**Who needs it**
- A rental firm that lends bench-top glue dispensing machines to small lamp and electronics assemblers.
- The machine lays two equal silicone beads at once. A wheeled feeder supplies the glue and stands beside it on the same level.
- Units change customers often and meet untrained operators, dried glue and knocks.

**Performance**
- Travel: 500 × 500 × 100 mm.
- Speed: 500 mm/s across the work, 200 mm/s up and down.
- Payload: 10 kg on the table, 5 kg on the head.
- Bead spacing: set by hand from 100 to 200 mm.
- Parts 80 mm tall pass under the raised needles.
- Beads repeat within 0.1 mm and end without a drip.

**Size and mass**
- Machine, plugs and moving parts: within 950 mm wide, 950 mm deep and 750 mm high, hoses apart.
- Machine at most 55 kg, for two people to lift. Empty feeder at most 25 kg.

**Must fit**
- 2600 ml cartridges: 119.2 mm outside, 302 mm tall, 116 mm piston, spout 20 mm across and 15 mm long.
- Neutral-cure silicone and Luer-lock needles.
- Jigs with M4 screws on a 40 mm grid, five by four.
- 230 V by an IEC C13 lead, 350 W at most. Shop air at 6 bar.

**Safety and care**
- If power or air fails, the head stays up and the glue stops.
- The feeder can't be opened under pressure. One person changes a cartridge without tools.
- Slots into the drives: 6 mm at most (ISO 13857). A hand at the controls must not be trapped. The customer guards the work area.
- The glue path comes apart for cleaning.

**Business**
- 300 a year.
- Works cost: €4,000 for machine and feeder.
- The maker builds small aluminium automation. No single tool may cost over €2,000, and it can't grind long guideways.

**Design reasoning**

**What the speeds and payloads ask for**

The table, its bridge, saddle and rail blocks weigh about 2 kg, so the Y axis moves 12 kg. The Z unit, head and 5 kg payload come to about the same on X. At 2.5 m/s² either axis needs 12 × 2.5 = 30 N plus friction, and reaches 500 mm/s in 50 mm. The head with its payload weighs about 8.7 kg, so Z must hold 85 N at all times, also with the power off.

**A table that moves under a fixed bridge**

A bridge that travels over a fixed table would carry another 10 kg or so of beam and columns, and would need guiding on each side. I fix the bridge and move the table. A 136 mm table with 500 mm of travel sweeps 636 mm, which fits on a base 720 mm deep. The price is a small table, 200 × 136 mm: larger jigs overhang it.

**Belts across, a screw up and down**

A screw of 10 mm lead would have to turn at 3000 rpm for 500 mm/s, where a stepper has little torque left. A 20-tooth pulley of 3 mm pitch moves a belt 60 mm a turn, so 500 rpm is enough. At standstill the 57 mm stepper's 1.26 N m gives 1.26 / 0.00955 = 132 N. Each strand is tensioned to 40 N. Close to the motor, a push away from it comes almost wholly off the short strand, which stays tight only up to about 40 N, and I plan the moves within that. The cost target rules out servos: open-loop steppers drive all three axes.

On Z the same belt would need 85 N × 9.55 mm = 0.81 N m just to stand still. A 12 × 10 ball screw needs 0.14 N m and turns at 1200 rpm. It runs back under load, so the motor has a 1 N m brake that closes without power.

**Guides and end stops**

One 20 mm rail with two blocks carries the table. With 10 kg at the table's edge it sees 98 N × 0.1 m = 9.8 N m of roll, against a catalogue rating above 100 N m for each block. X has one 15 mm rail with two blocks of similar rating, and about 14 N m from the overhanging head. Z has two 12 mm rails with one block each; they share about 7 N m, and each is rated above 30 N m.

If a home switch fails, polyurethane buffers of about 400 N/mm stop X and Y. Twelve kilograms at 0.5 m/s squeeze one by 2.7 mm, and the motor's push brings that to about 3.1 mm. The buffers stand 3 mm beyond the Y travel and 4 mm beyond X. The belt clamp is 9.5 mm from the wheel's flange at the end of travel, so it never touches.

**Two beads from one head**

Two independent heads would need a second Z drive, which the cost target doesn't allow. Both valves hang on one slotted cross bar, 300 mm long. Each slides along it and has its own 8 mm of height setting in a dovetail. A longer bar would allow more spacing, but this one already sweeps 2 × (250 + 150) = 800 mm.

**A valve that takes back its drip**

A plain shut-off valve leaves glue hanging in the needle. Here a 6 mm stainless spool is pushed down out of a lip seal to open, and drawn up into it to close. It rises 0.8 mm past the lip, which draws back π × 3² × 0.8 = 23 mm³. The stem's thread sets this from 0.4 to 2.5 mm. A 25 mm air cylinder works the spool, and a spring is meant to close it when air fails. The bodies are turned from 303 stainless and screw together on M20 threads with O-rings, so they come apart for cleaning.

**Pushing 2.6 litres of silicone**

A ram alone, on 6 bar air, would need a bore as large as the cartridge's 116 mm to put 6 bar on the glue. I pressurise the tank instead and let air do most of the work. A 32 mm ram gives 480 N, adds about 0.4 bar and follows the piston down its 250 mm.

The tank is a 160 mm aluminium tube. At the relief setting of 7 bar its wall sees only 0.7 × 61 / 19 = 2.2 MPa. The M6 screws in the foot need the thickness, not the pressure.

**A lid that vents before it opens**

At 7 bar, air on the 140 mm seal and the ram's reaction lift the lid with 11.3 kN. The hinge is 104 mm from the centre and the bolt 91 mm, so the M10 eye bolt takes 11.3 × 104 / 195 = 6.0 kN, or about 103 MPa. Its nut sits 4 mm deep in the lid. It must be backed off nearly three turns before the bolt can swing out, and by then the lid has left its seal, which is squeezed by only 0.7 mm. A fixed cross bar on the nut replaces a spanner.

**Profiles instead of castings**

Moulds for a cast bridge would break the €2,000 limit. Extrusion dies should stay within it, and ten of them then cost at most €67 a machine over one year. So columns, beam, side members, Y bed, cover, table bridge, Z housing, links, cross bar and front panel are 6063 profiles. The beam weighs about 4.6 kg; the same section in steel would weigh over 13 kg.

The profiles that carry rails have 0.5 mm of stock on the seats. This is milled off, so no grinding is needed. Small blocks are milled from 6061, and sheet parts are laser-cut and bent. The cart is a welded steel platform and handle.

Dowels place the columns, Y bed and Z housing. The beam's six holes leave 0.5 mm each way, so a fitter taps it square to Y before tightening.

**Wires, hoses and stopping**

The X and Z motor leads climb inside the hollow columns, and the Z leads go on through a cable chain on the beam. Glue hoses and air tubes hang in one tied loop to the cart. The solenoids stand on the cart beside the air supply.

One contact of the stop button cuts brake and solenoids at once. The other drops two relays in series, which hold the motors 0.2 s longer while the brake closes.

Rails, screw, belts, motors, drivers, supply, cylinders, pendant and fittings are bought.

**Assembly and rental repairs**

The base is screwed together first. Then come the columns, the Y axis, electrics, beam, X drive, Z unit and chain. The side decks close over plugged-in leads, and each lifts off after two screws. Head, valves and pendant follow, and the feeder is built last. The X belt is unclamped through two holes in the beam's top, with the Z unit left on.

**Check against the brief**

- Travel: met, 508 × 506 × 106 mm between buffers. Speeds: open until the motor's 24 V curve shows its torque at 500 and 1200 rpm. Payloads: met on the guides by the sums above; the belts leave 10 N for friction, to be measured.
- Bead spacing: met, 86 to 252 mm, with a hex key.
- Part height: met, needles rise 101 mm above the table, or 97 mm with the valves set lowest.
- Repeat within 0.1 mm: to be tested. There are no encoders, so lost steps show only at the next homing.
- Equal beads: not shown. Nothing trims the two valves' flow, so the pressure lost in each hose and needle has to be compared.
- Drip: to be tested.
- Space: met, about 830 mm wide with the valves at the bar's ends, about 850 mm deep with plugs, 660 mm high.
- Mass: 47 kg and 20 kg estimated; to be weighed.
- Cartridge, needles, jigs, mains and air: met, with a 122 mm bore, Luer locks, 20 M4 holes, C14 inlet and 6 bar regulator. The 24 V side is fused at 10 A, or 240 W; a supply at least 69% efficient keeps that within 350 W.
- Power or air failure: the brake holds the head, with 1 N m against 0.14 N m. How far it sinks first, and whether the valve spring beats the seals' drag, has still to be worked out.
- Lid under pressure and cartridge change without tools: met.
- Drive slots: met with 5 mm at beam and Z unit, but only just under the Y cover, at 5.96 mm. A profile's tolerance exceeds that margin, so the skirts must reach lower; that slot has to be gauged at assembly. The round key holes are 6.5 mm, which the standard allows 5 mm or more from a drive, as here.
- Hand at the controls: met at the front buttons, where the table stops 15 mm short of their sloping panel, and at the pendant, just missed at the beam above it. On the column's front face the pendant's loop would clear the Z unit at home by only 2.5 mm, so the pendant hangs on the outer face, and the Z unit stops short of the column. The cross bar's end still sweeps past in front. Its back runs 409 mm behind the nose, the column begins at 510 mm and the pendant at 519 mm. That leaves 101 and 110 mm, and ISO 13854 asks 100 mm for a hand. The beam's cover, which begins 24 mm above the pendant's loop, stands further forward, at 505 mm. There the raised bar leaves only 96 mm, 4 mm too little for a hand that strays up from the pendant. This is still open; a head plate 5 mm thicker would set the bar far enough forward.
- Cleaning: met, each valve unscrews at two M20 joints, and eight screws free tank and manifold.
- Tool limit: met only if each die stays within €2,000, for which quotes are needed. Works cost: not costed; parts and labour have to be priced against €4,000 before release.
- Tight spot: the lower Z buffer has 3 mm of stroke, the upper one 2 mm. With the rotor's inertia, a loaded head at full speed may use 2.6 mm below at the motor's rated push of 250 N, and at its peak of 650 N about 4 mm below and over 3 mm above. Both need more room or a stiffer buffer. To be tested.

design.py (build123d, millimetres) builds the pieces and their assembly, and ends with product, the parts list, where each made piece names the folder of its shop programs. Its other words: bodies: what moves as one, the first standing still; joins: how the copies of a body hold; joints: a tree, each at 0 in the pose drawn; stops: copies that meet at the end of a range; loops: pins that close a linkage; couples: gears, screws, belts and cables; followers: pushed along until they touch; cables: drawn only; order: each copy with the way it comes from, and how far; show: about six seconds of the product at work; beside: lies by the product; carries: the load of its use; yearly: how many are made in a year; spec: the ratings, loads, sizes and flows of such a product; drives: what moves each axis; tools: tool points with their payload; unit: two parts of one bought reducer or screw. Part 1 of 5:

FILE: design.py
"""Desktop dual-head silicone dispensing robot, 500 x 500 x 100, with its 2600 ml feed cart."""
import math

from build123d import *


UP, DOWN, LEFT, RIGHT, FRONT, BACK = (0, 0, 1), (0, 0, -1), (-1, 0, 0), (1, 0, 0), (0, -1, 0), (0, 1, 0)
SIDES = (-1, 1)
CUT = Mode.SUBTRACT

# Threads, holes and sheet
G18, G14 = 9.73, 13.16  # ISO 228 pipe threads G1/8 and G1/4; straight fittings are screwed to their shoulders with thread sealant
PITCH = {3: 0.5, 4: 0.7, 5: 0.8, 6: 1, 8: 1.25, 10: 1.5, 20: 1.5, 24: 2, G18: 0.907, G14: 1.337}
CLEAR = {3: 3.4, 4: 4.5, 5: 5.5, 6: 6.6, 8: 9}
COUNTERBORE = {3: 6.2, 4: 7.6, 5: 9.5, 8: 16}
GAUGE_18, GAUGE_16, GAUGE_14, GAUGE_11 = 1.21, 1.52, 1.9, 3.04
LEAD_IN, SEAT_STOCK = 0.5, 0.5  # the extrusions carry stock on their rail seats, which is milled off
DOWEL_D, DOWEL_LONG, DOWEL_DEEP, DOWEL_TIGHT, DOWEL_SLIP = 6, 20, 12, 5.98, 6.02  # ISO 2338 pins, 6 m6: pressed into one piece, a slip fit in the other

# Travels
X_TRAVEL, Y_TRAVEL, Z_TRAVEL, VALVE_STROKE, RAM_STROKE = 500, 500, 100, 10, 250
Z_DOWN = 45

# Base: x from its middle, y from the nose, z from the bench
BASE_HALF, BASE_DEPTH, FLOOR_Z, LEDGE_Z, DECK_Z = 315, 720, 12, 107, 110
DECK_TOP, TRAY_Z = LEDGE_Z + GAUGE_11, FLOOR_Z - GAUGE_16
NOSE, FACE_Y, SLOPE_RUN, SLOPE_FOOT, PANEL_WALL = 44, 8, 40, 76, 3
SLOPE = math.atan2(DECK_Z - SLOPE_FOOT, SLOPE_RUN)
INTO_SLOPE = (0, math.sin(SLOPE), -math.cos(SLOPE))
NOSE_LINE = [(FACE_Y, FLOOR_Z, 1), (FACE_Y, 52, 1), (0, 57, 2), (0, SLOPE_FOOT, 3), (SLOPE_RUN, DECK_Z, 3)]
FRONT_PROFILE = [*NOSE_LINE, (NOSE, DECK_Z), (NOSE, 98), (42, 97.2), (38, 97.2), (38, 98), (30.5, 98), (3, 74.6), (3, 68), (11, 68), (11, 17), (34, 17), (34, 22), (NOSE, 22), (NOSE, FLOOR_Z)]
SIDE_INNER, FLANGE_X, DECK_HALF, DECK_SEAM, SEAM_GAP = 307, 285, 295, 152, 0.4
SIDE_PROFILE = [(FLANGE_X, FLOOR_Z), (BASE_HALF, FLOOR_Z), (BASE_HALF, DECK_Z, 2), (306, DECK_Z), (306, 108), (308.5, 108), (308.5, 104), (298.5, 104), (298.5, 108), (301, 108),
                (301, DECK_Z), (DECK_HALF, DECK_Z), (DECK_HALF, LEDGE_Z), (FLANGE_X, LEDGE_Z), (FLANGE_X, 100), (SIDE_INNER, 100, 1), (SIDE_INNER, 20, 1), (FLANGE_X, 20)]
CHEEK_END, NOSE_SCREWS, CHEEK_SCREWS = 60, [(5.5, 63), (39, 103), (39, 17)], [(53, 32), (53, 85)]
CROSS_Y, CROSS_T, CROSS_SCREW_Z = (70, 570), 12, (35, 85)
DECK_SCREW_X, BUSH_LONG, BUSH_POCKET, WINDOW_LOW, WINDOW_TOP = 135, 10, 7.5, 26, 88  # the centre deck is screwed from below, into welded bushes
# The side decks are the lids of the electrical bays: each hooks under the front panel, and lifts off once its two screws at the rear are out
SIDE_DECK_X, HOOK_Y, HOOK_TIP, SIDE_DECK_SCREW_Y = [(DECK_SEAM + DECK_HALF) / 2 + s * 40 for s in SIDES], 49, 39, 709
TRAY_SCREWS = [(s * 296, y) for s in SIDES for y in (140, 330, 500, 700)] + [(x, 25) for x in (-150, 0, 150)]
TRAY_REAR_SCREWS, FEET = [(x, 709) for x in (-100, 180)], [(s * 296, y) for s in SIDES for y in (95, 660)]
BUTTON_Y, BUTTON_FIRST, BUTTON_PITCH = 18, 108, 50
PANEL_SPOTS = [(BUTTON_FIRST + k * BUTTON_PITCH, BUTTON_Y, SLOPE_FOOT + BUTTON_Y * math.tan(SLOPE)) for k in range(4)]
BUTTONS, STOP = [PANEL_SPOTS[k] for k in (0, 1, 3)], PANEL_SPOTS[2]
ROCKER, SOCKET, DSUB_POSTS = (238, FACE_Y, 31), (-238, FACE_Y, 31), 12.5  # D-sub 9: posts 25 apart
DSUB_CUT_OUT = (20, 11.4)  # IEC 60807-3 shell size E, whose rear shell is 19.3 x 10.7
REAR_Y, REAR_Z = BASE_DEPTH + GAUGE_16, 60
REAR_LINE = [(700, FLOOR_Z + GAUGE_16 / 2), (REAR_Y - GAUGE_16 / 2, FLOOR_Z + GAUGE_16 / 2), (REAR_Y - GAUGE_16 / 2, LEDGE_Z - GAUGE_16 / 2), (700, LEDGE_Z - GAUGE_16 / 2)]
REAR_SCREWS = [(s * 311, z) for s in SIDES for z in (30, 90)]
FAN_X, INLET_X, REAR_EARTH, REAR_SOCKET_X = -190, 230, (272, 45), (-100, -50, 130)  # sockets: RS232, start box, solenoids
FAN_SCREWS, INLET_SCREWS = [(FAN_X + a * 25, REAR_Z + b * 25) for a in SIDES for b in SIDES], [(INLET_X + s * 20, REAR_Z) for s in SIDES]
SUPPLY_AT, DRIVERS_AT, EARTH_AT = (190, 390), [(-225, y) for y in (256, 378, 500)], (255, 660)
PANEL_EARTH, FRAME_EARTH = (BUTTONS[2][0], 20), (277, 45)  # a driver reaches the first through a button's hole
SUPPLY_HOLES, DRIVER_HOLES = [(a * 25, b * 75) for a in SIDES for b in SIDES], [(0, s * 56) for s in SIDES]
MOTION_AT, MOTION_SIZE, POWER_AT, POWER_SIZE = (-218, 135), (130, 90), (218, 180), (120, 84)
BOARD_T, BOARD_MARGIN, STANDOFF = 1.6, 5, 10
BOARD_Z = TRAY_Z + STANDOFF

# Belt drive of X and Y: x along the travel, z out of the web that carries it
WEB_T, CARRIAGE_GAP, TENSION = 6, 30, 2
PULLEY_TEETH, BELT_PITCH, PULLEY_R, FLANGE_R = 20, 3, 9.17, 11.5
BELT_TEETH, BELT_LOW, BELT_WIDE, BELT_BACK = 406, 9.5, 15, 10.4
PULLEY_X = (BELT_TEETH - PULLEY_TEETH) * BELT_PITCH / 4
PULLEY_LOW, PULLEY_HIGH, SET_SCREW_Z = 8, 26, 5
MOTOR_SIDE, MOTOR_LONG, MOTOR_FLANGE, BRAKE_LONG, MOTOR_PILOT, SHAFT_LONG = 56.4, 56, 5, 30, 38.1, 24  # NEMA 23
MOTOR_HOLES = [(a * 23.57, b * 23.57) for a in SIDES for b in SIDES]  # NEMA 23: plain holes of 5.1 on a 47.14 square
# The motor hangs on a slotted plate, which a jack screw pushes away from a pin in the web until each strand carries 40 N.
MOUNT_SCREWS, MOUNT_PILOT, JACK_X, JACK_Z, JACK_LONG = [(-37, -13), (-37, 21), (37, -11), (37, 11)], 38.4, 37, 11, 16
MOUNT_LINE = [(-45, GAUGE_11 / 2), (53, GAUGE_11 / 2), (53, 18)]
CLAMP_HALF, CLAMP_LOW, CLAMP_HOLES, CLAMP_SCREW_Z = 18.5, 4, [(s * 6, 3.5) for s in SIDES], (7.6, 26.4)
CLAMP_SCREWS = [(s * 12, z) for s in SIDES for z in CLAMP_SCREW_Z]
FLAG_X, FLAG_Y, FLAG_HOLES = -35, 21, [(-40, 13.5), (-30, 13.5)]
FLAG_LINE = [(9, CARRIAGE_GAP - GAUGE_18 / 2), (FLAG_Y, CARRIAGE_GAP - GAUGE_18 / 2), (FLAG_Y, 8)]
SWITCH_X, SWITCH_HOLES = -292, [(-7, 0), (-13, 0)]
BUFFER_LONG = 10  # about 400 N/mm: a loaded axis at full speed stops within 3.1 mm, before the clamp reaches a wheel

# Profile rails: width, height, length, hole pitch, screw, grip under its head; their blocks: width, length, height, hole pattern
RAILS = {"Y": (20, 15.5, 640, 60, 5, 7), "X": (15, 12.5, 640, 60, 4, 7.2), "Z": (12, 8, 155, 25, 3, 3.5)}
BLOCKS = {"Y": (42, 50, 28, (0, 32)), "X": (34, 56.8, 24, (26, 26)), "Z": (27, 45.4, 13, (20, 20))}

# Y axis
Y_MID, TABLE_Y, COVER_HALF, COVER_WIDE, COVER_TOP = 373, 258, 319, 60, 142
BED_Y, BED_Z, Y_RAIL_Z, Y_BELT_X, Y_FLAG_SHIFT, BED_SCREW_X, BED_DOWEL_X, Y_BLOCK = (53, 707), 76, 78, 40, 55, 57, 24, 32
SKIRT_Z = DECK_Z + 6  # ISO 13857: a slot of 6 keeps fingers from what lies 10 behind it
COVER_SIDE = [(COVER_WIDE, COVER_TOP, 2), (COVER_WIDE, SKIRT_Z), (57, SKIRT_Z), (57, 134), (52, 134), (52, 139)]
Y_COVER_PROFILE = COVER_SIDE + [(-x, *rest) for x, *rest in COVER_SIDE[::-1]]
COVER_SCREWS, END_PLATE_SCREWS = [(s * 56, 138) for s in SIDES], [(s * 45, 118) for s in SIDES]
END_BLOCK_T, END_BLOCK_SCREW_X, Y_BUFFER_Z = 12, 30, 116
SADDLE_X, SADDLE_Y, SADDLE_LOW, SADDLE_TOP = 71, 44, BED_Z + CARRIAGE_GAP, 121
TABLE_SIZE, TABLE_LOW, TABLE_TOP, TABLE_PITCH = (200, 136), 152, 162, 40
TABLE_SCREWS = [(a * 66, b * 30) for a in SIDES for b in SIDES]
BRIDGE_PROFILE = [(-SADDLE_X, SADDLE_TOP), (-61, SADDLE_TOP), (-61, 144), (61, 144), (61, SADDLE_TOP), (SADDLE_X, SADDLE_TOP), (SADDLE_X, TABLE_LOW), (-SADDLE_X, TABLE_LOW)]

# Columns and beam
BEAM_HALF, BEAM_FRONT, BEAM_REAR, BEAM_LOW, BEAM_TOP, BEAM_WALL, COLUMN_FRONT = 350, 508, 630, 370, 470, 6.5, 510
BEAM_MID, COLUMN_X, COLUMN_LINE_X = (BEAM_LOW + BEAM_TOP) / 2, (BASE_HALF + BEAM_HALF) / 2, BEAM_HALF - 11
PORT_Y, COLUMN_SCREW_Z, DUCT_Y, DUCT_Z, DUCT_D, BEAM_DUCT_D = (521, 570, 619), (35, 85), 594.5, 60, 21, 18
COLUMN_DOWELS = [(y, DUCT_Z) for y in PORT_Y[::2]]
BEAM_SEAT_DEEP, BEAM_ACCESS_D = 4.5, 19  # the beam's front screws lie sunk under the end blocks, on flat seats that let it shift 0.5 each way
WEB_Y, X_RAIL_Y, X_RAIL_Z, X_BELT_Z, X_BLOCK = 549, 543, 397.5, 434, 28.5
BEAM_CELL = [(WEB_Y + WEB_T, BEAM_LOW + BEAM_WALL), (626, BEAM_LOW + BEAM_WALL), (626, 465), (WEB_Y + WEB_T, 465)]
END_SCREW_Z, X_COVER_SCREWS, X_BUFFER_Y = 38, [(345, BEAM_MID + s * 16) for s in SIDES], 514
CAP_RELIEF, CAP_TOP_SCREWS, CAP_END_SCREWS = 0.8, [(322, y) for y in (542, 596)], [(y, BEAM_LOW + 3.3) for y in (545, 593)]
CAP_LINE = [(BASE_HALF, BEAM_TOP + GAUGE_18 / 2), (BEAM_HALF + GAUGE_18 / 2, BEAM_TOP + GAUGE_18 / 2), (BEAM_HALF + GAUGE_18 / 2, BEAM_LOW - 2)]
CARRIAGE_BACK, CARRIAGE_FACE = WEB_Y - CARRIAGE_GAP, 510
CARRIAGE_SCREWS = [(a * 42.5, BEAM_MID + b * 46) for a in SIDES for b in SIDES]
CARRIAGE_DOWELS = [(0, z) for _, z in CARRIAGE_SCREWS[:2]]

# Cable chain
CHAIN_Y, CHAIN_PITCH, CHAIN_R, CHAIN_LINKS, CHAIN_STILL, CHAIN_BEND = 585, 25, 9, 28, 9, 24
CHAIN_FOOT, CHAIN_STOPS = CHAIN_R + 0.5, (-1, 31)  # least radius 48
CHAIN_START, CHAIN_TOP, CHAIN_HOLES, CHAIN_DUCT_X = -190, 650, [(-22, s * 6) for s in SIDES], -242
BRACKET_LEFT, BRACKET_TIP, BRACKET_ROOT, BRACKET_SCREWS = -31, -9, 25, [(s * 17, 620) for s in SIDES]

# Z axis
Z_HALF, Z_FRONT, Z_BACK, Z_WALL_Y, Z_LOW, Z_HIGH, Z_CAP_T, Z_COVER_HALF = 51, 426, 496, 490, 354, 654, 6, 40
Z_RAIL_X, Z_RAIL_Y, Z_RAIL_MID, SCREW_Y, SCREW_LEAD = 27, 489.5, 433, 459, 10
RIDGE_Y, GUIDE_HALF, GUIDE_PLAY = 488, 12.5, 0.02  # the rails lie against two milled ridges, and bearing block and motor plate stand between them
Z_CAP_SCREWS, Z_COVER_SCREW_X = [(s * x, y) for s in SIDES for x, y in ((47.6, 431), (16, 492.6))], 16
BRACKET_LINE = [(Z_BACK + GAUGE_11 / 2, 606), (Z_BACK + GAUGE_11 / 2, CHAIN_TOP - CHAIN_FOOT - GAUGE_11 / 2), (CHAIN_Y + 17, CHAIN_TOP - CHAIN_FOOT - GAUGE_11 / 2)]
SLIDE_HALF, SLIDE_FRONT, SLIDE_BACK, SLIDE_LOW, SLIDE_HIGH = 41, 444.5, 476.5, 367 + Z_DOWN, 399 + Z_DOWN
SLIDE_MID, NUT_BORE, NUT_FLANGE, NUT_HOLES = (SLIDE_LOW + SLIDE_HIGH) / 2, 24.05, 7, [(a * 11.3, b * 11.3) for a in SIDES for b in SIDES]
NUT_RELIEF_D, NUT_RELIEF_DEEP = 9, 2.5  # the ball nut's screw heads dip into the lower cap, so that its buffer has 3 of stroke
SUPPORT_LOW, SUPPORT_SEAT, SUPPORT_TOP, SUPPORT_SCREWS = 504, 508, 522, [(s * 6.5, 513) for s in SIDES]
RETAINER_SCREWS, UPPER_BUFFER, LOWER_BUFFER_X = [(a * 13, SCREW_Y + b * 10) for a in SIDES for b in SIDES], (23, SCREW_Y, 512), 30
COUPLING_Z, Z_PLATE_LOW, Z_MOTOR_Z, Z_PLATE_SCREWS = 531, 557, 567, [(x, 562) for x, _ in SUPPORT_SCREWS]
Z_SWITCH, Z_DUCT, Z_SWITCH_DUCT = (SLIDE_HALF - GAUGE_18 / 2, Z_WALL_Y, 591), (-40.5, 628), (40, 552)
LINK_HIGH, LINK_WEB, LINK_SCREW_Y = 547, 3, (450, 468)
LINK_MID = (SLIDE_LOW + LINK_HIGH) / 2
Z_FLAG_Z = 2 * LINK_MID - SLIDE_MID

# Head
HEAD_HALF, HEAD_FRONT, HEAD_BACK, HEAD_LOW = 56, 409, 417, 350
LINK_PROFILE = [(SLIDE_HALF, HEAD_BACK), (53, HEAD_BACK), (53, 424), (SLIDE_HALF + LINK_WEB, 424, 1), (SLIDE_HALF + LINK_WEB, 474), (SLIDE_HALF, 474)]
HEAD_SCREWS = [(s * 47, LINK_MID + z) for s in SIDES for z in (-56.5, -21.5, 21.5, 56.5)]
BAR_HALF, BAR_FRONT, BAR_MID, BAR_LIP = 150, 397, HEAD_LOW + 15, 2.5
BAR_SIDE = [(HEAD_FRONT, 15), (BAR_FRONT, 15, 1), (BAR_FRONT, 2.5), (BAR_FRONT + BAR_LIP, 2.5), (BAR_FRONT + BAR_LIP, 5.3), (404.5, 5.3)]
BAR_PROFILE = [(y, BAR_MID + s * z, *r) for s in (1, -1) for y, z, *r in BAR_SIDE[::s]]
BAR_SCREWS = [(s * 14.5, BAR_MID + 10) for s in SIDES]

# Valves: x and y from a valve's axis, z from the bench
VALVE_X, VALVE_Y, VALVE_TURN = 43, 364, (0, 45)
SLIDER_FRONT, TONGUE_FRONT, TONGUE_BACK, SLIDER_BACK, SLIDER_HALF, TONGUE_HALF = 21, 21.1, 27, BAR_FRONT - VALVE_Y, 23.5, 12
SLIDER_LOW, SLIDER_TOP, DOVETAIL = 342, 370, 60  # the slider passes under the heads of the cross bar's screws
SLIDER_SCREW_X, KNOB_Z, TONGUE_SCREW_Z, RING_TOP, SLIT_HALF, PINCH = 19.2, 351, 357, 384, 1.7, (7, -24.5, 379.5)
TIP_Z, NOZZLE_LOW, CONE_TOP, CHECK_LOW, CHAMBER_LOW, INLET_Z, YOKE_LOW, YOKE_TOP, CYLINDER_TOP = 208, 295, 320, 345, 375, 398, 433, 461, 500
BODY_R, CHAMBER_R, INLET_FLAT, SEAT_Z, STEM_TOP, ROD_END = 17.5, 14, 11.5, 322, 449, 455  # seat and stem
NOZZLE_FLATS, FLATS_TOP = 32, 330
SEAL_HIGH, SUCK_BACK = 4, 0.8  # shut, the spool stands so far past the seat seal's lip: 0.02 ml; the stem's thread sets it from 0.4 to 2.5
STEM_LOW, YOKE_SEAT, YOKE_WINDOW = SEAT_Z + SEAL_HIGH + SUCK_BACK + 1, YOKE_LOW + 5, (-11, 11, YOKE_LOW + 6, YOKE_TOP - 6.5, 3.5)
YOKE_SCREWS, CYLINDER_SCREWS = [(a * 7.4, b * 7.4) for a in SIDES for b in SIDES], [(a * 14, b * 14) for a in SIDES for b in SIDES]
CYLINDER_HALF, AIR_PORT_Z, ELBOW_REACH, HOSE_D = 21, (474, 492), 17, 16

# Pendant: the middle of its top edge at the back
PENDANT, PENDANT_HIGH, PENDANT_T = (-BEAM_HALF - 4, PORT_Y[1], 337), 192, 28  # it hangs on the column's outer face, where the cross bar's end leaves 100 for a hand (ISO 13854)
LOOP_HALF, LOOP_HIGH = 25, 20
HANGER_TOP, HANGER_SCREWS = PENDANT[2] + LOOP_HIGH - 6, [(PENDANT[1], z) for z in (320, 336)]
HANGER_LINE = [(-BEAM_HALF - GAUGE_18 / 2, 312), (-BEAM_HALF - GAUGE_18 / 2, HANGER_TOP - GAUGE_18 / 2), (-362.6, HANGER_TOP - GAUGE_18 / 2), (-362.6, HANGER_TOP + 5)]

# Cart: x and y from the tank's axis, z from the top of the platform
TANK_AT, CASTOR_HIGH, PLATFORM_T, PLATFORM_HALF, PLATFORM_Y = (520, 313), 64, 6.35, 132, (-130, 225)
CASTORS = [(-104, -102, 0), (104, -102, 0), (-104, 170, 90), (104, 170, 0)]  # place and swivel
CASTOR_HOLES, WHEEL_R, TRAIL = [(a * 20, b * 20) for a in SIDES for b in SIDES], 25, 16
TUBE, TUBE_WALL, POST_X, POST_Y, HANDLE_HIGH = 20, 1.5, 119, 211, 638
TANK_R, TANK_BORE_R, BOTTOM_T, TANK_TOP, LID_TOP, LID_R, LID_RECESS = 80, 61, 40, 330, 360, 100, 344  # the lid is wide enough all round to take the nut's seat
TANK_SCREWS = [(73 * math.cos(k * math.pi / 3), 73 * math.sin(k * math.pi / 3)) for k in range(6)]
BOTTOM_R, BOTTOM_SEAL_Z, SPOUT_R, CARTRIDGE_TOP = 62, 35, 10, TANK_TOP + 12  # the cartridge's rim stands proud, for the fingers
BOSS_R, RECESS_R, SEAL_R, GROOVE_WIDE, GROOVE_DEEP, GLAND_Z, NOSE_LOW = 36, 64, 66, 4, 2.3, 333, 348
HINGE, ARM_HALF, ARM_R, ARM_SCREWS, DOWEL_Y = (104, 0, 295), 22, 12, [(s * 8, 347) for s in SIDES], 17
DOWELS = [(s * DOWEL_Y, 350) for s in SIDES]  # they carry the lid's lift into the arm
SWING, LUG_GAP, LUG_T, PIN_D, NUT_HIGH, TOMMY_Z, TOMMY_LONG = (-91, 0, 305), 6.3, 7.94, 10, 70, 63, 70
BOLT_SLOT, NUT_SEAT_D, NUT_SEAT_Z = 12, 26.5, LID_TOP - 4  # the nut is captive in a sunk seat: the lid leaves its seal and vents before the bolt can swing out
REGULATOR_AT, RELIEF_AT, VENT_AT, REGULATOR_Z = (51, 0), (-6, -46), (12, 54), 432
RAM_HEAD, RAM_END, RAM_TOP, PUSH_LOW, PUSH_T, ROD_PITCH = 378, 671, 685, 319, 10, 1.25
OUTLET_Z, MANIFOLD_Y, MANIFOLD_X, MANIFOLD_HALF, RISER_X = 16, 140, (-66, 16), 16, -26
MANIFOLD_SCREWS = [(-45, MANIFOLD_Y + 7.5), (-13, MANIFOLD_Y - 7.5)]
SHUT_OFF_AT, SHUT_OFF_HOLES = (-66, 200), [(0, s * 16) for s in SIDES]
AIR_BLOCK_AT, AIR_BLOCK_HOLES = (62, 125), [(s * 35, 0) for s in SIDES]


# ---- Features, added to the part that is being built

def at(point, way):
    """A place whose z axis points that way."""
    way = Vector(way).normalized()
    return Plane(origin=point, z_dir=way, x_dir=BACK if abs(way.X) > 0.99 else Vector(RIGHT) - way * way.X).location


def against(way):
    return tuple(-v for v in way)


def rectangle(a0, a1, b0, b1, r=0):
    return [(a, b, r) if r else (a, b) for a, b in ((a0, b0), (a1, b0), (a1, b1), (a0, b1))]


def octagon(half, corner):
    side = [(half - corner, -half), (half, corner - half), (half, half - corner), (half - corner, half)]
    return side + [(-x, -y) for x, y in side]


def mirrored(points, side):
    return [(side * x, *rest) for x, *rest in points]


def outline(points):
    """A sketch through (a, b) or, with a rounded corner, (a, b, radius)."""
    with BuildSketch() as sketch:
        Polygon(*[p[:2] for p in points], align=None)
        for a, b, *radius in points:
            if radius:
                fillet(sketch.vertices().sort_by_distance((a, b, 0))[0], radius[0])
    return sketch.sketch


def slot(a, b, span, wide, turn=0):
    with BuildSketch() as sketch, Locations((a, b)):
        SlotCenterToCenter(span, wide, rotation=turn)
    return sketch.sketch


def prism(axis, section, low, high, mode=Mode.ADD):
    """A section in (y, z), (x, z) or (x, y), extruded along the third axis."""
    plane, way = {"x": (Plane.YZ.offset(low), RIGHT), "y": (Plane.XZ.offset(-low), BACK), "z": (Plane.XY.offset(low), UP)}[axis]
    extrude(plane * (outline(section) if isinstance(section, list) else section), amount=high - low, dir=way, mode=mode)


def block(x0, x1, y0, y1, z0, z1, mode=Mode.ADD):
    with Locations(((x0 + x1) / 2, (y0 + y1) / 2, (z0 + z1) / 2)):
        Box(abs(x1 - x0), abs(y1 - y0), abs(z1 - z0), mode=mode)


def rods(points, way, d, long, mode=Mode.ADD):
    with Locations(*[at(p, way) for p in points]):
        Cylinder(d / 2, long, align=(Align.CENTER, Align.CENTER, Align.MIN), mode=mode)


def disc(d, low, high, mode=Mode.ADD):
    rods([(0, 0, low)], UP, d, high - low, mode)


def hexagon(flats, low, high, mode=Mode.ADD):
    prism("z", [(flats / math.sqrt(3) * math.cos(k * math.pi / 3), flats / math.sqrt(3) * math.sin(k * math.pi / 3)) for k in range(6)], low, high, mode)


def turned(profile, mode=Mode.ADD):
    """A profile in (radius, z), revolved about z."""
    revolve(Plane.XZ * outline(profile), Axis.Z, mode=mode)


def drilled(points, way, d, deep):
    rods(points, way, d, deep, CUT)


def tapped(points, way, d, deep):
    """A blind thread, with the core hole three pitches deeper. A thread right through is drilled() at its major diameter."""
    drilled(points, way, d, deep)
    drilled(points, way, round(d - PITCH[d], 1), deep + 3 * PITCH[d])


def counterbored(points, way, m, deep, sunk):
    drilled(points, way, CLEAR[m], deep)
    drilled(points, way, COUNTERBORE[m], sunk)


def coned(points, way, d, hole, angle=90):
    with Locations(*[at(p, way) for p in points]):
        Cone(d / 2, hole / 2, (d - hole) / 2 / math.tan(math.radians(angle / 2)), align=(Align.CENTER, Align.CENTER, Align.MIN), mode=CUT)


def countersunk(points, way, m, deep):
    """For ISO 10642."""
    drilled(points, way, CLEAR[m], deep)
    coned(points, way, 2.24 * m, CLEAR[m])


def folded(line, t):
    """The section of a sheet bent at right angles along its middle line, with an inside radius of one thickness."""
    ways = [(Vector(b) - Vector(a)).normalized() for a, b in zip(line, line[1:])]
    faces = {1: [], -1: []}
    for k, point in enumerate(line):
        before, after = ways[max(k - 1, 0)], ways[min(k, len(ways) - 1)]
        turn = round(before.cross(after).Z)
        out = Vector(UP).cross(before + after if turn else after) * t / 2
        for side, face in faces.items():
            corner = Vector(point) + out * side
            face.append((corner.X, corner.Y, t if side == turn else 2 * t) if turn else (corner.X, corner.Y))
    return faces[1] + faces[-1][::-1]


def on_x(x, spots):
    return [(x, y, z) for y, z in spots]


def on_y(y, spots):
    return [(x, y, z) for x, z in spots]


def on_z(z, spots):
    return [(x, y, z) for x, y in spots]


def around(centre, spots):
    return [(centre[0] + a, centre[1] + b) for a, b in spots]


def seen(place, points):
    """Points of a sub-assembly, in the coordinates of what carries it."""
    return [tuple((place * Pos(p)).position) for p in points]


def pointing(place, way):
    return tuple(round(v, 6) for v in (place * Pos(way)).position - place.position)


def board_holes(size):
    return [(a * (size[0] / 2 - BOARD_MARGIN), b * (size[1] / 2 - BOARD_MARGIN)) for a in SIDES for b in SIDES]


def rail_holes(axis, z=0):
    long, pitch = RAILS[axis][2:4]
    count = int((long - 15) // pitch) + 1
    return [((k - (count - 1) / 2) * pitch, 0, z) for k in range(count)]


def block_holes(axis, above=0):
    high, (along, across) = BLOCKS[axis][2:]
    return sorted({(a * along / 2, b * across / 2, high + above) for a in SIDES for b in SIDES})


# ---- Where the sub-assemblies stand
HERE = Location()
Y_DRIVE, X_DRIVE = Pos(Y_BELT_X, Y_MID, BED_Z) * Rot(Z=90), at((0, WEB_Y, X_BELT_Z), FRONT)
Y_SENSING, Y_CLAMP = Y_DRIVE * Pos(Y=Y_FLAG_SHIFT), Pos(Y=-Y_MID) * Y_DRIVE
Y_RAIL, X_RAIL = Pos(0, Y_MID, Y_RAIL_Z) * Rot(Z=90), at((0, X_RAIL_Y, X_RAIL_Z), FRONT)
Y_BLOCKS, X_BLOCKS = [Pos(0, s * Y_BLOCK, Y_RAIL_Z) * Rot(Z=90) for s in SIDES], [X_RAIL * Pos(X=s * X_BLOCK) for s in SIDES]
Z_RAILS = [at((s * Z_RAIL_X, Z_RAIL_Y, Z_RAIL_MID), FRONT) * Rot(Z=90) for s in SIDES]
Z_BLOCKS, Z_SENSOR = [rail * Pos(X=SLIDE_MID - Z_RAIL_MID) for rail in Z_RAILS], at(Z_SWITCH, FRONT) * Rot(Z=90)
REAR_SOCKETS = [at((x, REAR_Y, REAR_Z), BACK) * Rot(Z=180) for x in REAR_SOCKET_X]
TABLE = Pos(Y=TABLE_Y)
HOLDERS = [Pos(s * VALVE_X, VALVE_Y) for s in SIDES]
VALVES = [holder * Rot(Z=turn) for holder, turn in zip(HOLDERS, VALVE_TURN)]
CART = Pos(*TANK_AT, CASTOR_HIGH + PLATFORM_T)
BOARD_POSTS = around(MOTION_AT, board_holes(MOTION_SIZE)) + around(POWER_AT, board_holes(POWER_SIZE))
DRIVER_SCREWS = [spot for centre in DRIVERS_AT for spot in around(centre, DRIVER_HOLES)]
CASTOR_PLACES = [CART * Pos(x, y, -PLATFORM_T) * Rot(Z=swivel) for x, y, swivel in CASTORS]
CASTOR_STUDS = [spot for castor in CASTORS for spot in around(castor, CASTOR_HOLES)]


# ---- Base

def side_member(side):
    inward = (-side, 0, 0)
    with BuildPart() as part:
        prism("y", mirrored(SIDE_PROFILE, side), NOSE, BASE_DEPTH)
        wall = BASE_HALF - SIDE_INNER
        countersunk([(side * BASE_HALF, y, z) for y in CROSS_Y for z in CROSS_SCREW_Z], inward, 6, wall)
        drilled([(side * BASE_HALF, y, z) for y in PORT_Y[::2] for z in COLUMN_SCREW_Z], inward, CLEAR[8], wall)
        drilled([(side * BASE_HALF, DUCT_Y, DUCT_Z)], inward, DUCT_D, wall)
        drilled(on_x(side * BASE_HALF, COLUMN_DOWELS[:1]), inward, DOWEL_SLIP, wall)
        prism("x", slot(*COLUMN_DOWELS[1], 2, DOWEL_SLIP), *sorted((side * SIDE_INNER, side * BASE_HALF)), CUT)  # one dowel places the column, the other in this slot sets it upright
        drilled(on_x(side * BASE_HALF, CHEEK_SCREWS), inward, 4, wall)
        drilled(on_z(FLOOR_Z, [p for p in TRAY_SCREWS if p[0] * side > FLANGE_X]), UP, 4, 8)
        drilled(on_z(FLOOR_Z, [p for p in FEET if p[0] * side > 0]), UP, 8, 8)
        tapped(on_y(BASE_DEPTH, [p for p in REAR_SCREWS if p[0] * side > 0]), FRONT, 4, 10)
    return part.part


def make_left_side_member():
    return side_member(-1)


def make_right_side_member():
    return side_member(1)


def make_cross_member():
    half = [(283, FLOOR_Z), (283, 22, 4.2), (SIDE_INNER, 22), (SIDE_INNER, 98), (283, 98, 4.2), (283, LEDGE_Z), (79, LEDGE_Z), (79, BED_Z - WEB_T, 4.2)]
    with BuildPart() as part:
        prism("y", half + mirrored(half, -1)[::-1], -CROSS_T / 2, CROSS_T / 2)
        for window in (rectangle(-265, -100, WINDOW_LOW, WINDOW_TOP, 10), rectangle(-70, 70, WINDOW_LOW, 50, 10), rectangle(100, 265, WINDOW_LOW, WINDOW_TOP, 10)):
            prism("y", window, -CROSS_T / 2, CROSS_T / 2, CUT)
        drilled(on_y(-CROSS_T / 2, [FRAME_EARTH]), BACK, 4, CROSS_T)
        for s in SIDES:
            tapped([(s * SIDE_INNER, 0, z) for z in CROSS_SCREW_Z], (-s, 0, 0), 6, 14)
            drilled([(s * DECK_SCREW_X, 0, LEDGE_Z)], DOWN, CLEAR[3], LEDGE_Z - WINDOW_TOP)
            drilled([(s * DECK_SCREW_X, 0, LEDGE_Z)], DOWN, BUSH_POCKET, BUSH_LONG + 0.5)
            coned([(s * DECK_SCREW_X, 0, LEDGE_Z - BUSH_LONG - 0.5)], DOWN, BUSH_POCKET, CLEAR[3], 118)
            drilled([(s * DECK_SCREW_X, 0, FLOOR_Z)], UP, COUNTERBORE[3], WINDOW_LOW - FLOOR_Z)  # ways in for screws and key
            tapped([(s * BED_SCREW_X, 0, BED_Z - WEB_T)], DOWN, 5, 10)
        drilled([(BED_DOWEL_X, 0, BED_Z - WEB_T)], DOWN, DOWEL_TIGHT, DOWEL_DEEP + 2)
    return part.part


def make_front_panel():
    with BuildPart() as part:
        prism("x", FRONT_PROFILE, -BASE_HALF, BASE_HALF)
        drilled(BUTTONS, INTO_SLOPE, 19.5, PANEL_WALL + 1)
        drilled([STOP], INTO_SLOPE, 22.5, PANEL_WALL + 1)  # IEC 60947 22 mm operator
        prism("y", rectangle(ROCKER[0] - 14, ROCKER[0] + 14, ROCKER[2] - 11, ROCKER[2] + 11, 2), FACE_Y, FACE_Y + PANEL_WALL, CUT)
        prism("y", rectangle(*[mid + s * size / 2 for mid, size in zip(SOCKET[::2], DSUB_CUT_OUT) for s in SIDES], 2), FACE_Y, FACE_Y + PANEL_WALL, CUT)
        drilled([(SOCKET[0] + s * DSUB_POSTS, FACE_Y, SOCKET[2]) for s in SIDES], BACK, 3, PANEL_WALL)
        for s in SIDES:
            tapped(on_x(s * BASE_HALF, NOSE_SCREWS), (-s, 0, 0), 4, 8)
        drilled(on_z(FLOOR_Z, [p for p in TRAY_SCREWS if p[1] < NOSE] + [PANEL_EARTH]), UP, 4, 5)
    return part.part


def make_cheek():
    with BuildPart() as part:
        prism("x", [*NOSE_LINE, (CHEEK_END, DECK_Z, 2), (CHEEK_END, FLOOR_Z, 2)], 0, GAUGE_14)
        drilled(on_x(0, NOSE_SCREWS + CHEEK_SCREWS), RIGHT, CLEAR[4], GAUGE_14)
    return part.part


def make_side_deck():
    with BuildPart() as part:
        block(DECK_SEAM + SEAM_GAP, DECK_HALF - SEAM_GAP, NOSE + SEAM_GAP, REAR_Y, LEDGE_Z, DECK_TOP)
        countersunk([(x, SIDE_DECK_SCREW_Y, DECK_TOP) for x in SIDE_DECK_X], DOWN, 3, GAUGE_11)  # kept bare, they bond it to the earthed rear panel
    return part.part


def make_deck_hook():
    top = LEDGE_Z - BUSH_LONG
    with BuildPart() as part:
        prism("z", rectangle(SIDE_DECK_X[0] - 6, SIDE_DECK_X[1] + 6, HOOK_TIP, HOOK_Y + 5, 2), top - GAUGE_18, top)
        drilled([(x, HOOK_Y, top) for x in SIDE_DECK_X], DOWN, CLEAR[3], GAUGE_18)
    return part.part


Y_MOTOR_SCREWS = seen(Y_DRIVE * Pos(X=PULLEY_X), on_z(LEDGE_Z - BED_Z, MOUNT_SCREWS[2:]))
END_BLOCK_SCREWS = [(a * END_BLOCK_SCREW_X, Y_MID + b * (COVER_HALF - END_BLOCK_T / 2), LEDGE_Z) for a in SIDES for b in SIDES]


def make_centre_deck():
    window = COVER_HALF - END_BLOCK_T
    with BuildPart() as part:
        block(SEAM_GAP - DECK_SEAM, DECK_SEAM - SEAM_GAP, NOSE + SEAM_GAP, REAR_Y, LEDGE_Z, DECK_TOP)
        prism("z", rectangle(-55, 55, Y_MID - window, Y_MID + window, 4), LEDGE_Z, DECK_TOP, CUT)
        drilled(Y_MOTOR_SCREWS, UP, 6.5, GAUGE_11)  # for the key, to free the motor's plate from above
        drilled(END_BLOCK_SCREWS, UP, CLEAR[4], GAUGE_11)
    return part.part


def make_floor_tray():
    with BuildPart() as part:
        with BuildSketch(Plane.XY.offset(TRAY_Z)):
            with Locations((0, (FACE_Y + 1 + BASE_DEPTH) / 2)):
                RectangleRounded(2 * BASE_HALF - 2, BASE_DEPTH - FACE_Y - 1, 3)
            with Locations((0, 108)), GridLocations(12, 0, 24, 1):
                SlotOverall(40, 4, rotation=90, mode=CUT)  # air inlet
            for spots, d in ((TRAY_SCREWS + TRAY_REAR_SCREWS, 5), (around(SUPPLY_AT, SUPPLY_HOLES), CLEAR[4]), (FEET, CLEAR[8]), (DRIVER_SCREWS + BOARD_POSTS, 4.2), ([EARTH_AT], 4)):
                with Locations(*spots):
                    Circle(d / 2, mode=CUT)
        extrude(amount=GAUGE_16)
    return part.part


def make_rear_panel():
    with BuildPart() as part:
        prism("x", folded(REAR_LINE, GAUGE_16), 2 - FLANGE_X, FLANGE_X - 2)
        prism("y", rectangle(-BASE_HALF - 1.5, BASE_HALF + 1.5, FLOOR_Z + 2 * GAUGE_16, LEDGE_Z - 2 * GAUGE_16, 2), BASE_DEPTH, REAR_Y)
        with BuildSketch(Plane.XZ.offset(-REAR_Y)):
            for k in range(-3, 4):
                with Locations((FAN_X + 7.5 * k, REAR_Z)):
                    SlotOverall(2 * round(math.sqrt(28 ** 2 - (7.5 * k) ** 2)), 4.5, rotation=90)  # fan grille
            with Locations((INLET_X, REAR_Z)):
                RectangleRounded(27.5, 31.5, 2)  # IEC 60320 C14 inlet with fuse drawer
            with Locations(*[(x, REAR_Z) for x in REAR_SOCKET_X]):
                RectangleRounded(*DSUB_CUT_OUT, 2)  # D-sub 9
                SlotCenterToCenter(2 * DSUB_POSTS, 3.2)
            for spots, d in ((REAR_SCREWS + [(Y_BELT_X, BED_Z + JACK_Z)], 5), (FAN_SCREWS, CLEAR[4]), (INLET_SCREWS, CLEAR[3]), ([REAR_EARTH], 4)):
                with Locations(*spots):
                    Circle(d / 2)
        extrude(amount=GAUGE_16, mode=CUT)
        drilled(on_z(FLOOR_Z, TRAY_REAR_SCREWS), UP, 5.4, GAUGE_16)
        drilled([(s * x, SIDE_DECK_SCREW_Y, LEDGE_Z) for s in SIDES for x in SIDE_DECK_X], DOWN, 4.2, GAUGE_16)
        block(-78, 78, REAR_LINE[-1][0], BED_Y[1] + 1, BED_Z, LEDGE_Z, CUT)  # clears the Y bed
    return part.part


def board(size):
    with BuildPart() as part:
        prism("z", rectangle(-size[0] / 2, size[0] / 2, -size[1] / 2, size[1] / 2), 0, BOARD_T)
        drilled(on_z(0, board_holes(size)), UP, 3.2, BOARD_T)
    return part.part


def make_motion_board():
    return board(MOTION_SIZE)


def make_power_board():
    return board(POWER_SIZE)


# ---- Pieces that the X and Y drives share

def drive_seats(drive, sensing):
    """The motor's window, the holes for its plate and jack pin, and the threads for idler and home switch."""
    into, motor, half = pointing(drive, DOWN), drive * Pos(X=PULLEY_X), MOTOR_SIDE / 2 + 0.5
    extrude(motor * outline(rectangle(-half - TENSION, half + TENSION, -half, half, 5)), amount=WEB_T, dir=into, mode=CUT)
    drilled(seen(motor, on_z(0, MOUNT_SCREWS)), into, 4, WEB_T)
    drilled(seen(motor, [(JACK_X, 0, 0)]), into, DOWEL_TIGHT, WEB_T)
    drilled(seen(drive, [(-PULLEY_X, 0, 0)]), into, 6, WEB_T)
    drilled(seen(sensing * Pos(SWITCH_X, FLAG_Y), on_z(0, SWITCH_HOLES)), into, 3, WEB_T)


def make_motor_mount():
    half, (end, high) = MOTOR_SIDE / 2, MOUNT_LINE[-1]
    with BuildPart() as part:
        prism("y", folded(MOUNT_LINE, GAUGE_11), -half, half)
        for s in SIDES:
            prism("z", rectangle(half + 1, end + 10, s * 17, s * (half + 5), 2), 0, high, CUT)
        disc(MOUNT_PILOT, 0, GAUGE_11, CUT)
        drilled(on_z(0, MOTOR_HOLES), UP, 4, GAUGE_11)
        for (x, y), wide in [((JACK_X, 0), DOWEL_D + 0.3)] + [(spot, CLEAR[4]) for spot in MOUNT_SCREWS]:
            prism("z", slot(x, y, 2 * TENSION, wide), 0, GAUGE_11, CUT)
        drilled([(end - GAUGE_11 / 2, 0, JACK_Z)], RIGHT, 4, GAUGE_11)
    return part.part


IDLER_CLIP_Z, PIN_TOP, PIN_FLATS, STUD_LONG = PULLEY_HIGH + 0.1, PULLEY_HIGH + 2.5, 10, 13
IDLER_JOURNAL = [(2.69, PIN_TOP), (2.99, PIN_TOP - 0.3), (2.99, PULLEY_LOW), (4, PULLEY_LOW), (4, 5)]
IDLER_STUD = [(2.4, -STUD_LONG), (3, 0.6 - STUD_LONG), (3, 0)]  # screwed through the web, and locked by a nut behind it


def make_idler_pin():
    with BuildPart() as part:
        turned([(0, PIN_TOP), *IDLER_JOURNAL, *IDLER_STUD[::-1], (0, -STUD_LONG)])
        hexagon(PIN_FLATS, 0, 5)
        turned(rectangle(2.5, 4, IDLER_CLIP_Z, IDLER_CLIP_Z + 0.8), CUT)  # DIN 6799 5
        turned(rectangle(2.3, 4, -1.5, 0), CUT)
    return part.part


CLAMP_GROOVES, CLAMP_GROOVE = [s * (k + 0.5) * BELT_PITCH for s in SIDES for k in range(6)], (2, 1.2)


def make_belt_clamp():
    with BuildPart() as part:
        block(-CLAMP_HALF, CLAMP_HALF, -1.5, PULLEY_R - CLAMP_GROOVE[1], CLAMP_LOW, CARRIAGE_GAP)
        block(-CLAMP_HALF, CLAMP_HALF, 0, PULLEY_R, BELT_LOW, BELT_LOW + BELT_WIDE)
        for x in CLAMP_GROOVES:  # HTD 3M: they take six teeth of each end of the belt
            block(x - CLAMP_GROOVE[0] / 2, x + CLAMP_GROOVE[0] / 2, PULLEY_R - CLAMP_GROOVE[1], PULLEY_R, 0, CARRIAGE_GAP, CUT)
        tapped(on_z(CARRIAGE_GAP, CLAMP_HOLES), DOWN, 4, 8)
        drilled(on_y(PULLEY_R, CLAMP_SCREWS), FRONT, 3, 12)
    return part.part


def make_clamp_plate():
    with BuildPart() as part:
        prism("y", rectangle(-CLAMP_HALF, CLAMP_HALF, CLAMP_LOW + 0.3, CARRIAGE_GAP - 0.3, 2), BELT_BACK, BELT_BACK + GAUGE_14)
        drilled(on_y(BELT_BACK, CLAMP_SCREWS), BACK, CLEAR[3], GAUGE_14)
    return part.part


def make_home_flag():
    with BuildPart() as part:
        prism("x", folded(FLAG_LINE, GAUGE_18), FLAG_X - 9, FLAG_X + 9)
        drilled(on_z(CARRIAGE_GAP, FLAG_HOLES), DOWN, CLEAR[3], GAUGE_18)
    return part.part


# ---- Y axis

BED_SCREWS = [(s * BED_SCREW_X, y, BED_Z) for s in SIDES for y in CROSS_Y]


def bed_profile(stock=0):
    seat, shoulder = Y_RAIL_Z + stock, stock - 10
    return [(-74, BED_Z - WEB_T, 1), (74, BED_Z - WEB_T, 1), (74, LEDGE_Z), (70, LEDGE_Z), (70, BED_Z, 1), (10, BED_Z), (10, seat), (shoulder, seat), (shoulder, 81), (-14, 81),
            (-14, BED_Z), (-70, BED_Z, 1), (-70, LEDGE_Z), (-74, LEDGE_Z)]


def make_y_bed():
    with BuildPart() as part:
        prism("y", bed_profile(), *BED_Y)
        drive_seats(Y_DRIVE, Y_SENSING)
        drilled(seen(Y_RAIL, rail_holes("Y")), DOWN, 5, 8)  # 20 mm profile rail
        drilled(BED_SCREWS, DOWN, CLEAR[5], WEB_T)
        drilled([(BED_DOWEL_X, y, BED_Z) for y in CROSS_Y], DOWN, DOWEL_SLIP, WEB_T)
    return part.part


def make_y_cover():
    with BuildPart() as part:
        prism("y", Y_COVER_PROFILE, -COVER_HALF, COVER_HALF)
        for s in SIDES:
            tapped(on_y(s * COVER_HALF, COVER_SCREWS), (0, -s, 0), 4, 8)
    return part.part


def make_y_end_plate():
    with BuildPart() as part:
        prism("y", rectangle(-COVER_WIDE, COVER_WIDE, DECK_Z + 0.5, COVER_TOP, 2), -GAUGE_14, 0)
        drilled(on_y(0, COVER_SCREWS), FRONT, CLEAR[4], GAUGE_14)
        drilled(on_y(0, END_PLATE_SCREWS), FRONT, CLEAR[5], GAUGE_14)
    return part.part


def make_y_end_block():
    with BuildPart() as part:
        block(-54, 54, 0, END_BLOCK_T, DECK_TOP, DECK_TOP + 16)
        drilled(on_y(0, END_PLATE_SCREWS), BACK, 5, END_BLOCK_T)
        drilled([(0, 0, Y_BUFFER_Z)], BACK, 4, END_BLOCK_T)
        tapped([(s * END_BLOCK_SCREW_X, END_BLOCK_T / 2, DECK_TOP) for s in SIDES], UP, 4, 9)
    return part.part


SADDLE_T = SADDLE_TOP - SADDLE_LOW


def make_y_saddle():
    with BuildPart() as part:
        block(-SADDLE_X, SADDLE_X, -SADDLE_Y, SADDLE_Y, DECK_Z + 1, SADDLE_TOP)
        block(-50, 50, -SADDLE_Y, SADDLE_Y, SADDLE_LOW, SADDLE_TOP)
        for s in SIDES:
            block(s * (COVER_WIDE - 4.5), s * (COVER_WIDE + 1.5), -SADDLE_Y, SADDLE_Y, SKIRT_Z - 1, SADDLE_TOP, CUT)  # the cover's skirts hang in these grooves
        for place in Y_BLOCKS:
            counterbored(seen(place, block_holes("Y", SADDLE_T)), DOWN, 5, SADDLE_T, 6.5)
        counterbored(seen(Y_CLAMP, on_z(CARRIAGE_GAP + SADDLE_T, CLAMP_HOLES)), DOWN, 4, SADDLE_T, 5)
        tapped(seen(Y_CLAMP * Pos(Y=Y_FLAG_SHIFT), on_z(CARRIAGE_GAP, FLAG_HOLES)), UP, 3, 7)
        drilled(on_z(SADDLE_TOP, TABLE_SCREWS), DOWN, 5, SADDLE_T)
    return part.part


def make_table_bridge():
    with BuildPart() as part:
        prism("y", BRIDGE_PROFILE, -SADDLE_Y, SADDLE_Y)
        drilled(on_z(TABLE_LOW, TABLE_SCREWS), DOWN, CLEAR[5], TABLE_LOW - SADDLE_TOP)
    return part.part


def make_table():
    with BuildPart() as part:
        with BuildSketch(Plane.XY.offset(TABLE_LOW)):
            RectangleRounded(*TABLE_SIZE, 2)
            with GridLocations(TABLE_PITCH, TABLE_PITCH, 5, 4):
                Circle(2, mode=CUT)  # M4 for fixtures
            with GridLocations(60, 124, 2, 2):
                Circle(CLEAR[5] / 2, mode=CUT)
        extrude(amount=TABLE_TOP - TABLE_LOW)
        counterbored(on_z(TABLE_TOP, TABLE_SCREWS), DOWN, 5, TABLE_TOP - TABLE_LOW, 7)
    return part.part


# ---- Bridge and X axis

def column_profile(side):
    first, *corners, fourth = rectangle(BASE_HALF, BEAM_HALF, COLUMN_FRONT, BEAM_REAR, 2)
    front, rear = ([(COLUMN_LINE_X - way, y), (COLUMN_LINE_X, y + 0.6 * way), (COLUMN_LINE_X + way, y)] for y, way in ((COLUMN_FRONT, 1), (BEAM_REAR, -1)))  # a fine groove down each narrow face
    return mirrored([first, *front, *corners, *rear, fourth], side)


def column_voids(side):
    return [mirrored(rectangle(BASE_HALF + 6, BEAM_HALF - 6, a + 7, b - 7, 3), side) for a, b in zip(PORT_Y, PORT_Y[1:])]


def column(side):
    with BuildPart() as part:
        prism("z", column_profile(side), FLOOR_Z, BEAM_LOW)
        for void in column_voids(side):
            prism("z", void, FLOOR_Z, BEAM_LOW, CUT)
        tapped([(side * COLUMN_X, y, BEAM_LOW) for y in PORT_Y], DOWN, 8, 16)
        tapped([(side * BASE_HALF, y, z) for y in PORT_Y[::2] for z in COLUMN_SCREW_Z], (side, 0, 0), 8, 15)
        drilled([(side * BASE_HALF, DUCT_Y, DUCT_Z)], (side, 0, 0), DUCT_D, 7)
        drilled(on_x(side * BASE_HALF, COLUMN_DOWELS), (side, 0, 0), DOWEL_TIGHT, DOWEL_DEEP + 2)
        if side < 0:
            tapped(on_x(-BEAM_HALF, HANGER_SCREWS), RIGHT, 3, 7)
    return part.part


def make_left_column():
    return column(-1)


def make_right_column():
    return column(1)


SWITCH_DUCT = (-308, WEB_Y, 436)
FIXED_END, MOVING_END = Pos(CHAIN_START, CHAIN_Y, BEAM_TOP + CHAIN_FOOT), Pos(0, CHAIN_Y, CHAIN_TOP)


def beam_profile(stock=0):
    seat, shoulder = X_RAIL_Y - stock, X_RAIL_Z - 7.5 + stock
    return [(BEAM_FRONT, BEAM_LOW, 1), (BEAM_REAR, BEAM_LOW, 2), (BEAM_REAR, BEAM_TOP, 2), (BEAM_FRONT, BEAM_TOP, 2), (BEAM_FRONT, BEAM_TOP - BEAM_WALL), (WEB_Y, BEAM_TOP - BEAM_WALL),
            (WEB_Y, X_RAIL_Z + 7.5), (seat, X_RAIL_Z + 7.5), (seat, shoulder), (540.5, shoulder), (540.5, 387.5), (WEB_Y, 387.5), (WEB_Y, BEAM_LOW + BEAM_WALL), (BEAM_FRONT, BEAM_LOW + BEAM_WALL)]

def make_beam():  # it is tapped square to Y on its six screws, which are reached from above
    with BuildPart() as part:
        prism("x", beam_profile(), -BEAM_HALF, BEAM_HALF)
        prism("x", BEAM_CELL, -BEAM_HALF, BEAM_HALF, CUT)
        drive_seats(X_DRIVE, X_DRIVE)
        drilled(seen(X_RAIL, rail_holes("X")), BACK, 4, 12)  # 15 mm profile rail
        drilled([SWITCH_DUCT], BACK, 9, WEB_T)
        drilled([(CHAIN_DUCT_X, CHAIN_Y, BEAM_TOP)], DOWN, 22, 5)
        drilled([(0, WEB_Y - z, BEAM_TOP) for z in CLAMP_SCREW_Z], DOWN, 6.5, BEAM_WALL)  # the belt is unclamped through these, with the Z unit left on
        drilled(seen(FIXED_END, on_z(-CHAIN_FOOT, CHAIN_HOLES)), DOWN, 4, 5)
        for s in SIDES:
            x = s * COLUMN_X
            prism("y", mirrored([(BEAM_HALF, BEAM_TOP), (BEAM_HALF - CAP_RELIEF, BEAM_TOP), (BEAM_HALF, BEAM_TOP - CAP_RELIEF)], s), BEAM_FRONT, BEAM_REAR, CUT)  # clears the cap's bend
            counterbored([(x, PORT_Y[0], BEAM_LOW + BEAM_WALL)], DOWN, 8, BEAM_WALL, BEAM_SEAT_DEEP)
            drilled([(x, y, BEAM_LOW) for y in PORT_Y[1:]], UP, CLEAR[8], BEAM_WALL)
            drilled([(x, PORT_Y[0], BEAM_TOP)], DOWN, BEAM_ACCESS_D, BEAM_WALL)  # ways in for screws and key
            drilled([(x, y, BEAM_TOP) for y in PORT_Y[1:]], DOWN, 13.5, 5)
            drilled([(x, DUCT_Y, BEAM_LOW)], UP, BEAM_DUCT_D, BEAM_WALL)
            drilled([(x, WEB_Y, BEAM_MID + k * END_SCREW_Z) for k in SIDES], BACK, 4, WEB_T)
            drilled(on_z(BEAM_TOP, mirrored(CAP_TOP_SCREWS, s)), DOWN, 3, BEAM_WALL)
            tapped(on_x(s * BEAM_HALF, CAP_END_SCREWS), (-s, 0, 0), 3, 7)
    return part.part


def make_beam_end_block():
    high = (BEAM_TOP - BEAM_LOW) / 2 - BEAM_WALL - 0.3
    with BuildPart() as part:
        block(BASE_HALF, BEAM_HALF, BEAM_FRONT, WEB_Y, BEAM_MID - high, BEAM_MID + high)
        block(BASE_HALF, BEAM_HALF, BEAM_FRONT + 14, WEB_Y, BEAM_MID - 33, BEAM_MID + 33, CUT)
        block(BASE_HALF, BASE_HALF + 8, BEAM_FRONT + 14, WEB_Y, BEAM_LOW, BEAM_TOP, CUT)  # clears the motor's plate
        counterbored([(COLUMN_X, BEAM_FRONT, BEAM_MID + s * END_SCREW_Z) for s in SIDES], BACK, 4, WEB_Y - BEAM_FRONT, 7)
        drilled(on_y(BEAM_FRONT, X_COVER_SCREWS), BACK, 3, 14)
        tapped([(BASE_HALF, X_BUFFER_Y, BEAM_MID)], RIGHT, 4, 8)
    return part.part


def make_beam_end_cap():
    with BuildPart() as part:
        prism("y", folded(CAP_LINE, GAUGE_18), BEAM_FRONT, BEAM_REAR)
        drilled(on_z(BEAM_TOP, CAP_TOP_SCREWS), UP, 3.8, GAUGE_18)
        drilled(on_x(BEAM_HALF, CAP_END_SCREWS), RIGHT, 3.8, GAUGE_18)
    return part.part


def make_x_cover():
    with BuildPart() as part:
        prism("y", rectangle(-BEAM_HALF, BEAM_HALF, BEAM_MID - 38.5, BEAM_MID + 38.5, 1.5), BEAM_FRONT - GAUGE_11, BEAM_FRONT)
        drilled(on_y(BEAM_FRONT, X_COVER_SCREWS + mirrored(X_COVER_SCREWS, -1)), FRONT, 3.8, GAUGE_11)
    return part.part


CARRIAGE_T, CARRIAGE_GRIP = CARRIAGE_BACK - CARRIAGE_FACE, 4.8


def make_x_carriage():  # a hat section: its two thin webs pass through the slots beside the cover
    side = [(CARRIAGE_BACK, 42.5), (504, 42.5), (504, 51.5), (Z_BACK, 51.5), (Z_BACK, 39.5), (CARRIAGE_FACE, 39.5)]
    with BuildPart() as part:
        prism("x", [(y, BEAM_MID + s * z) for s in (1, -1) for y, z in side[::s]], -Z_HALF, Z_HALF)
        for place in X_BLOCKS:
            counterbored(seen(place, block_holes("X", CARRIAGE_T)), BACK, 4, CARRIAGE_T, CARRIAGE_T - CARRIAGE_GRIP)
        counterbored(seen(X_DRIVE, on_z(CARRIAGE_GAP + CARRIAGE_T, CLAMP_HOLES)), BACK, 4, CARRIAGE_T, CARRIAGE_T - CARRIAGE_GRIP)
        drilled(seen(X_DRIVE, on_z(CARRIAGE_GAP, FLAG_HOLES)), FRONT, 3, CARRIAGE_T)
        drilled(on_y(Z_BACK, CARRIAGE_SCREWS), BACK, 5, 8)
        drilled(on_y(Z_BACK, CARRIAGE_DOWELS), BACK, DOWEL_TIGHT, 8)
    return part.part


def make_chain_bracket():
    with BuildPart() as part:
        prism("x", folded(BRACKET_LINE, GAUGE_11), BRACKET_LEFT, BRACKET_ROOT)
        prism("z", [(BRACKET_ROOT, Z_BACK + 20), (BRACKET_ROOT, CHAIN_Y + 17), (BRACKET_TIP, CHAIN_Y + 17), (BRACKET_TIP, CHAIN_Y - 17, 10)], CHAIN_TOP - 20, CHAIN_TOP, CUT)
        drilled(on_y(Z_BACK, BRACKET_SCREWS), BACK, CLEAR[4], GAUGE_11)
        drilled(seen(MOVING_END, on_z(-CHAIN_FOOT, CHAIN_HOLES)), DOWN, 5.4, GAUGE_11)
    return part.part


def make_pendant_hanger():
    with BuildPart() as part:
        prism("y", folded(HANGER_LINE, GAUGE_18), PENDANT[1] - 13, PENDANT[1] + 13)
        drilled(on_x(-BEAM_HALF, HANGER_SCREWS), LEFT, CLEAR[3], GAUGE_18)
    return part.part


# ---- Z axis

def housing_profile(stock=0):
    seat, shoulder, guide = Z_RAIL_Y - stock, Z_RAIL_X - 6 + stock, GUIDE_HALF - stock
    side = [(Z_HALF, Z_BACK, 2), (Z_HALF, Z_FRONT, 2), (45, Z_FRONT), (45, 434), (48, 434), (48, Z_WALL_Y), (Z_RAIL_X + 6, Z_WALL_Y), (Z_RAIL_X + 6, seat),
            (shoulder, seat), (shoulder, RIDGE_Y), (guide, RIDGE_Y), (guide, Z_WALL_Y - stock)]
    return side + mirrored(side, -1)[::-1]


def make_z_housing():
    wall = Z_BACK - Z_WALL_Y
    with BuildPart() as part:
        prism("z", housing_profile(), Z_LOW, Z_HIGH)
        for rail in Z_RAILS:
            drilled(seen(rail, rail_holes("Z")), BACK, 3, Z_BACK - Z_RAIL_Y)  # 12 mm profile rails
        drilled(on_y(Z_BACK, CARRIAGE_SCREWS + SUPPORT_SCREWS + Z_PLATE_SCREWS), FRONT, CLEAR[5], wall)
        drilled(on_y(Z_BACK, CARRIAGE_DOWELS), FRONT, DOWEL_SLIP, wall)
        drilled(on_y(Z_BACK, BRACKET_SCREWS), FRONT, 4, Z_BACK - RIDGE_Y)
        drilled(on_y(Z_BACK, [Z_DUCT]), FRONT, 12, wall)
        drilled(on_y(Z_BACK, [Z_SWITCH_DUCT]), FRONT, 9, wall)
        drilled(seen(Z_SENSOR, on_z(0, SWITCH_HOLES)), BACK, 3, wall)
        tapped(on_z(Z_HIGH, Z_CAP_SCREWS), DOWN, 3, 7)
        tapped(on_z(Z_LOW, Z_CAP_SCREWS), UP, 3, 7)
    return part.part
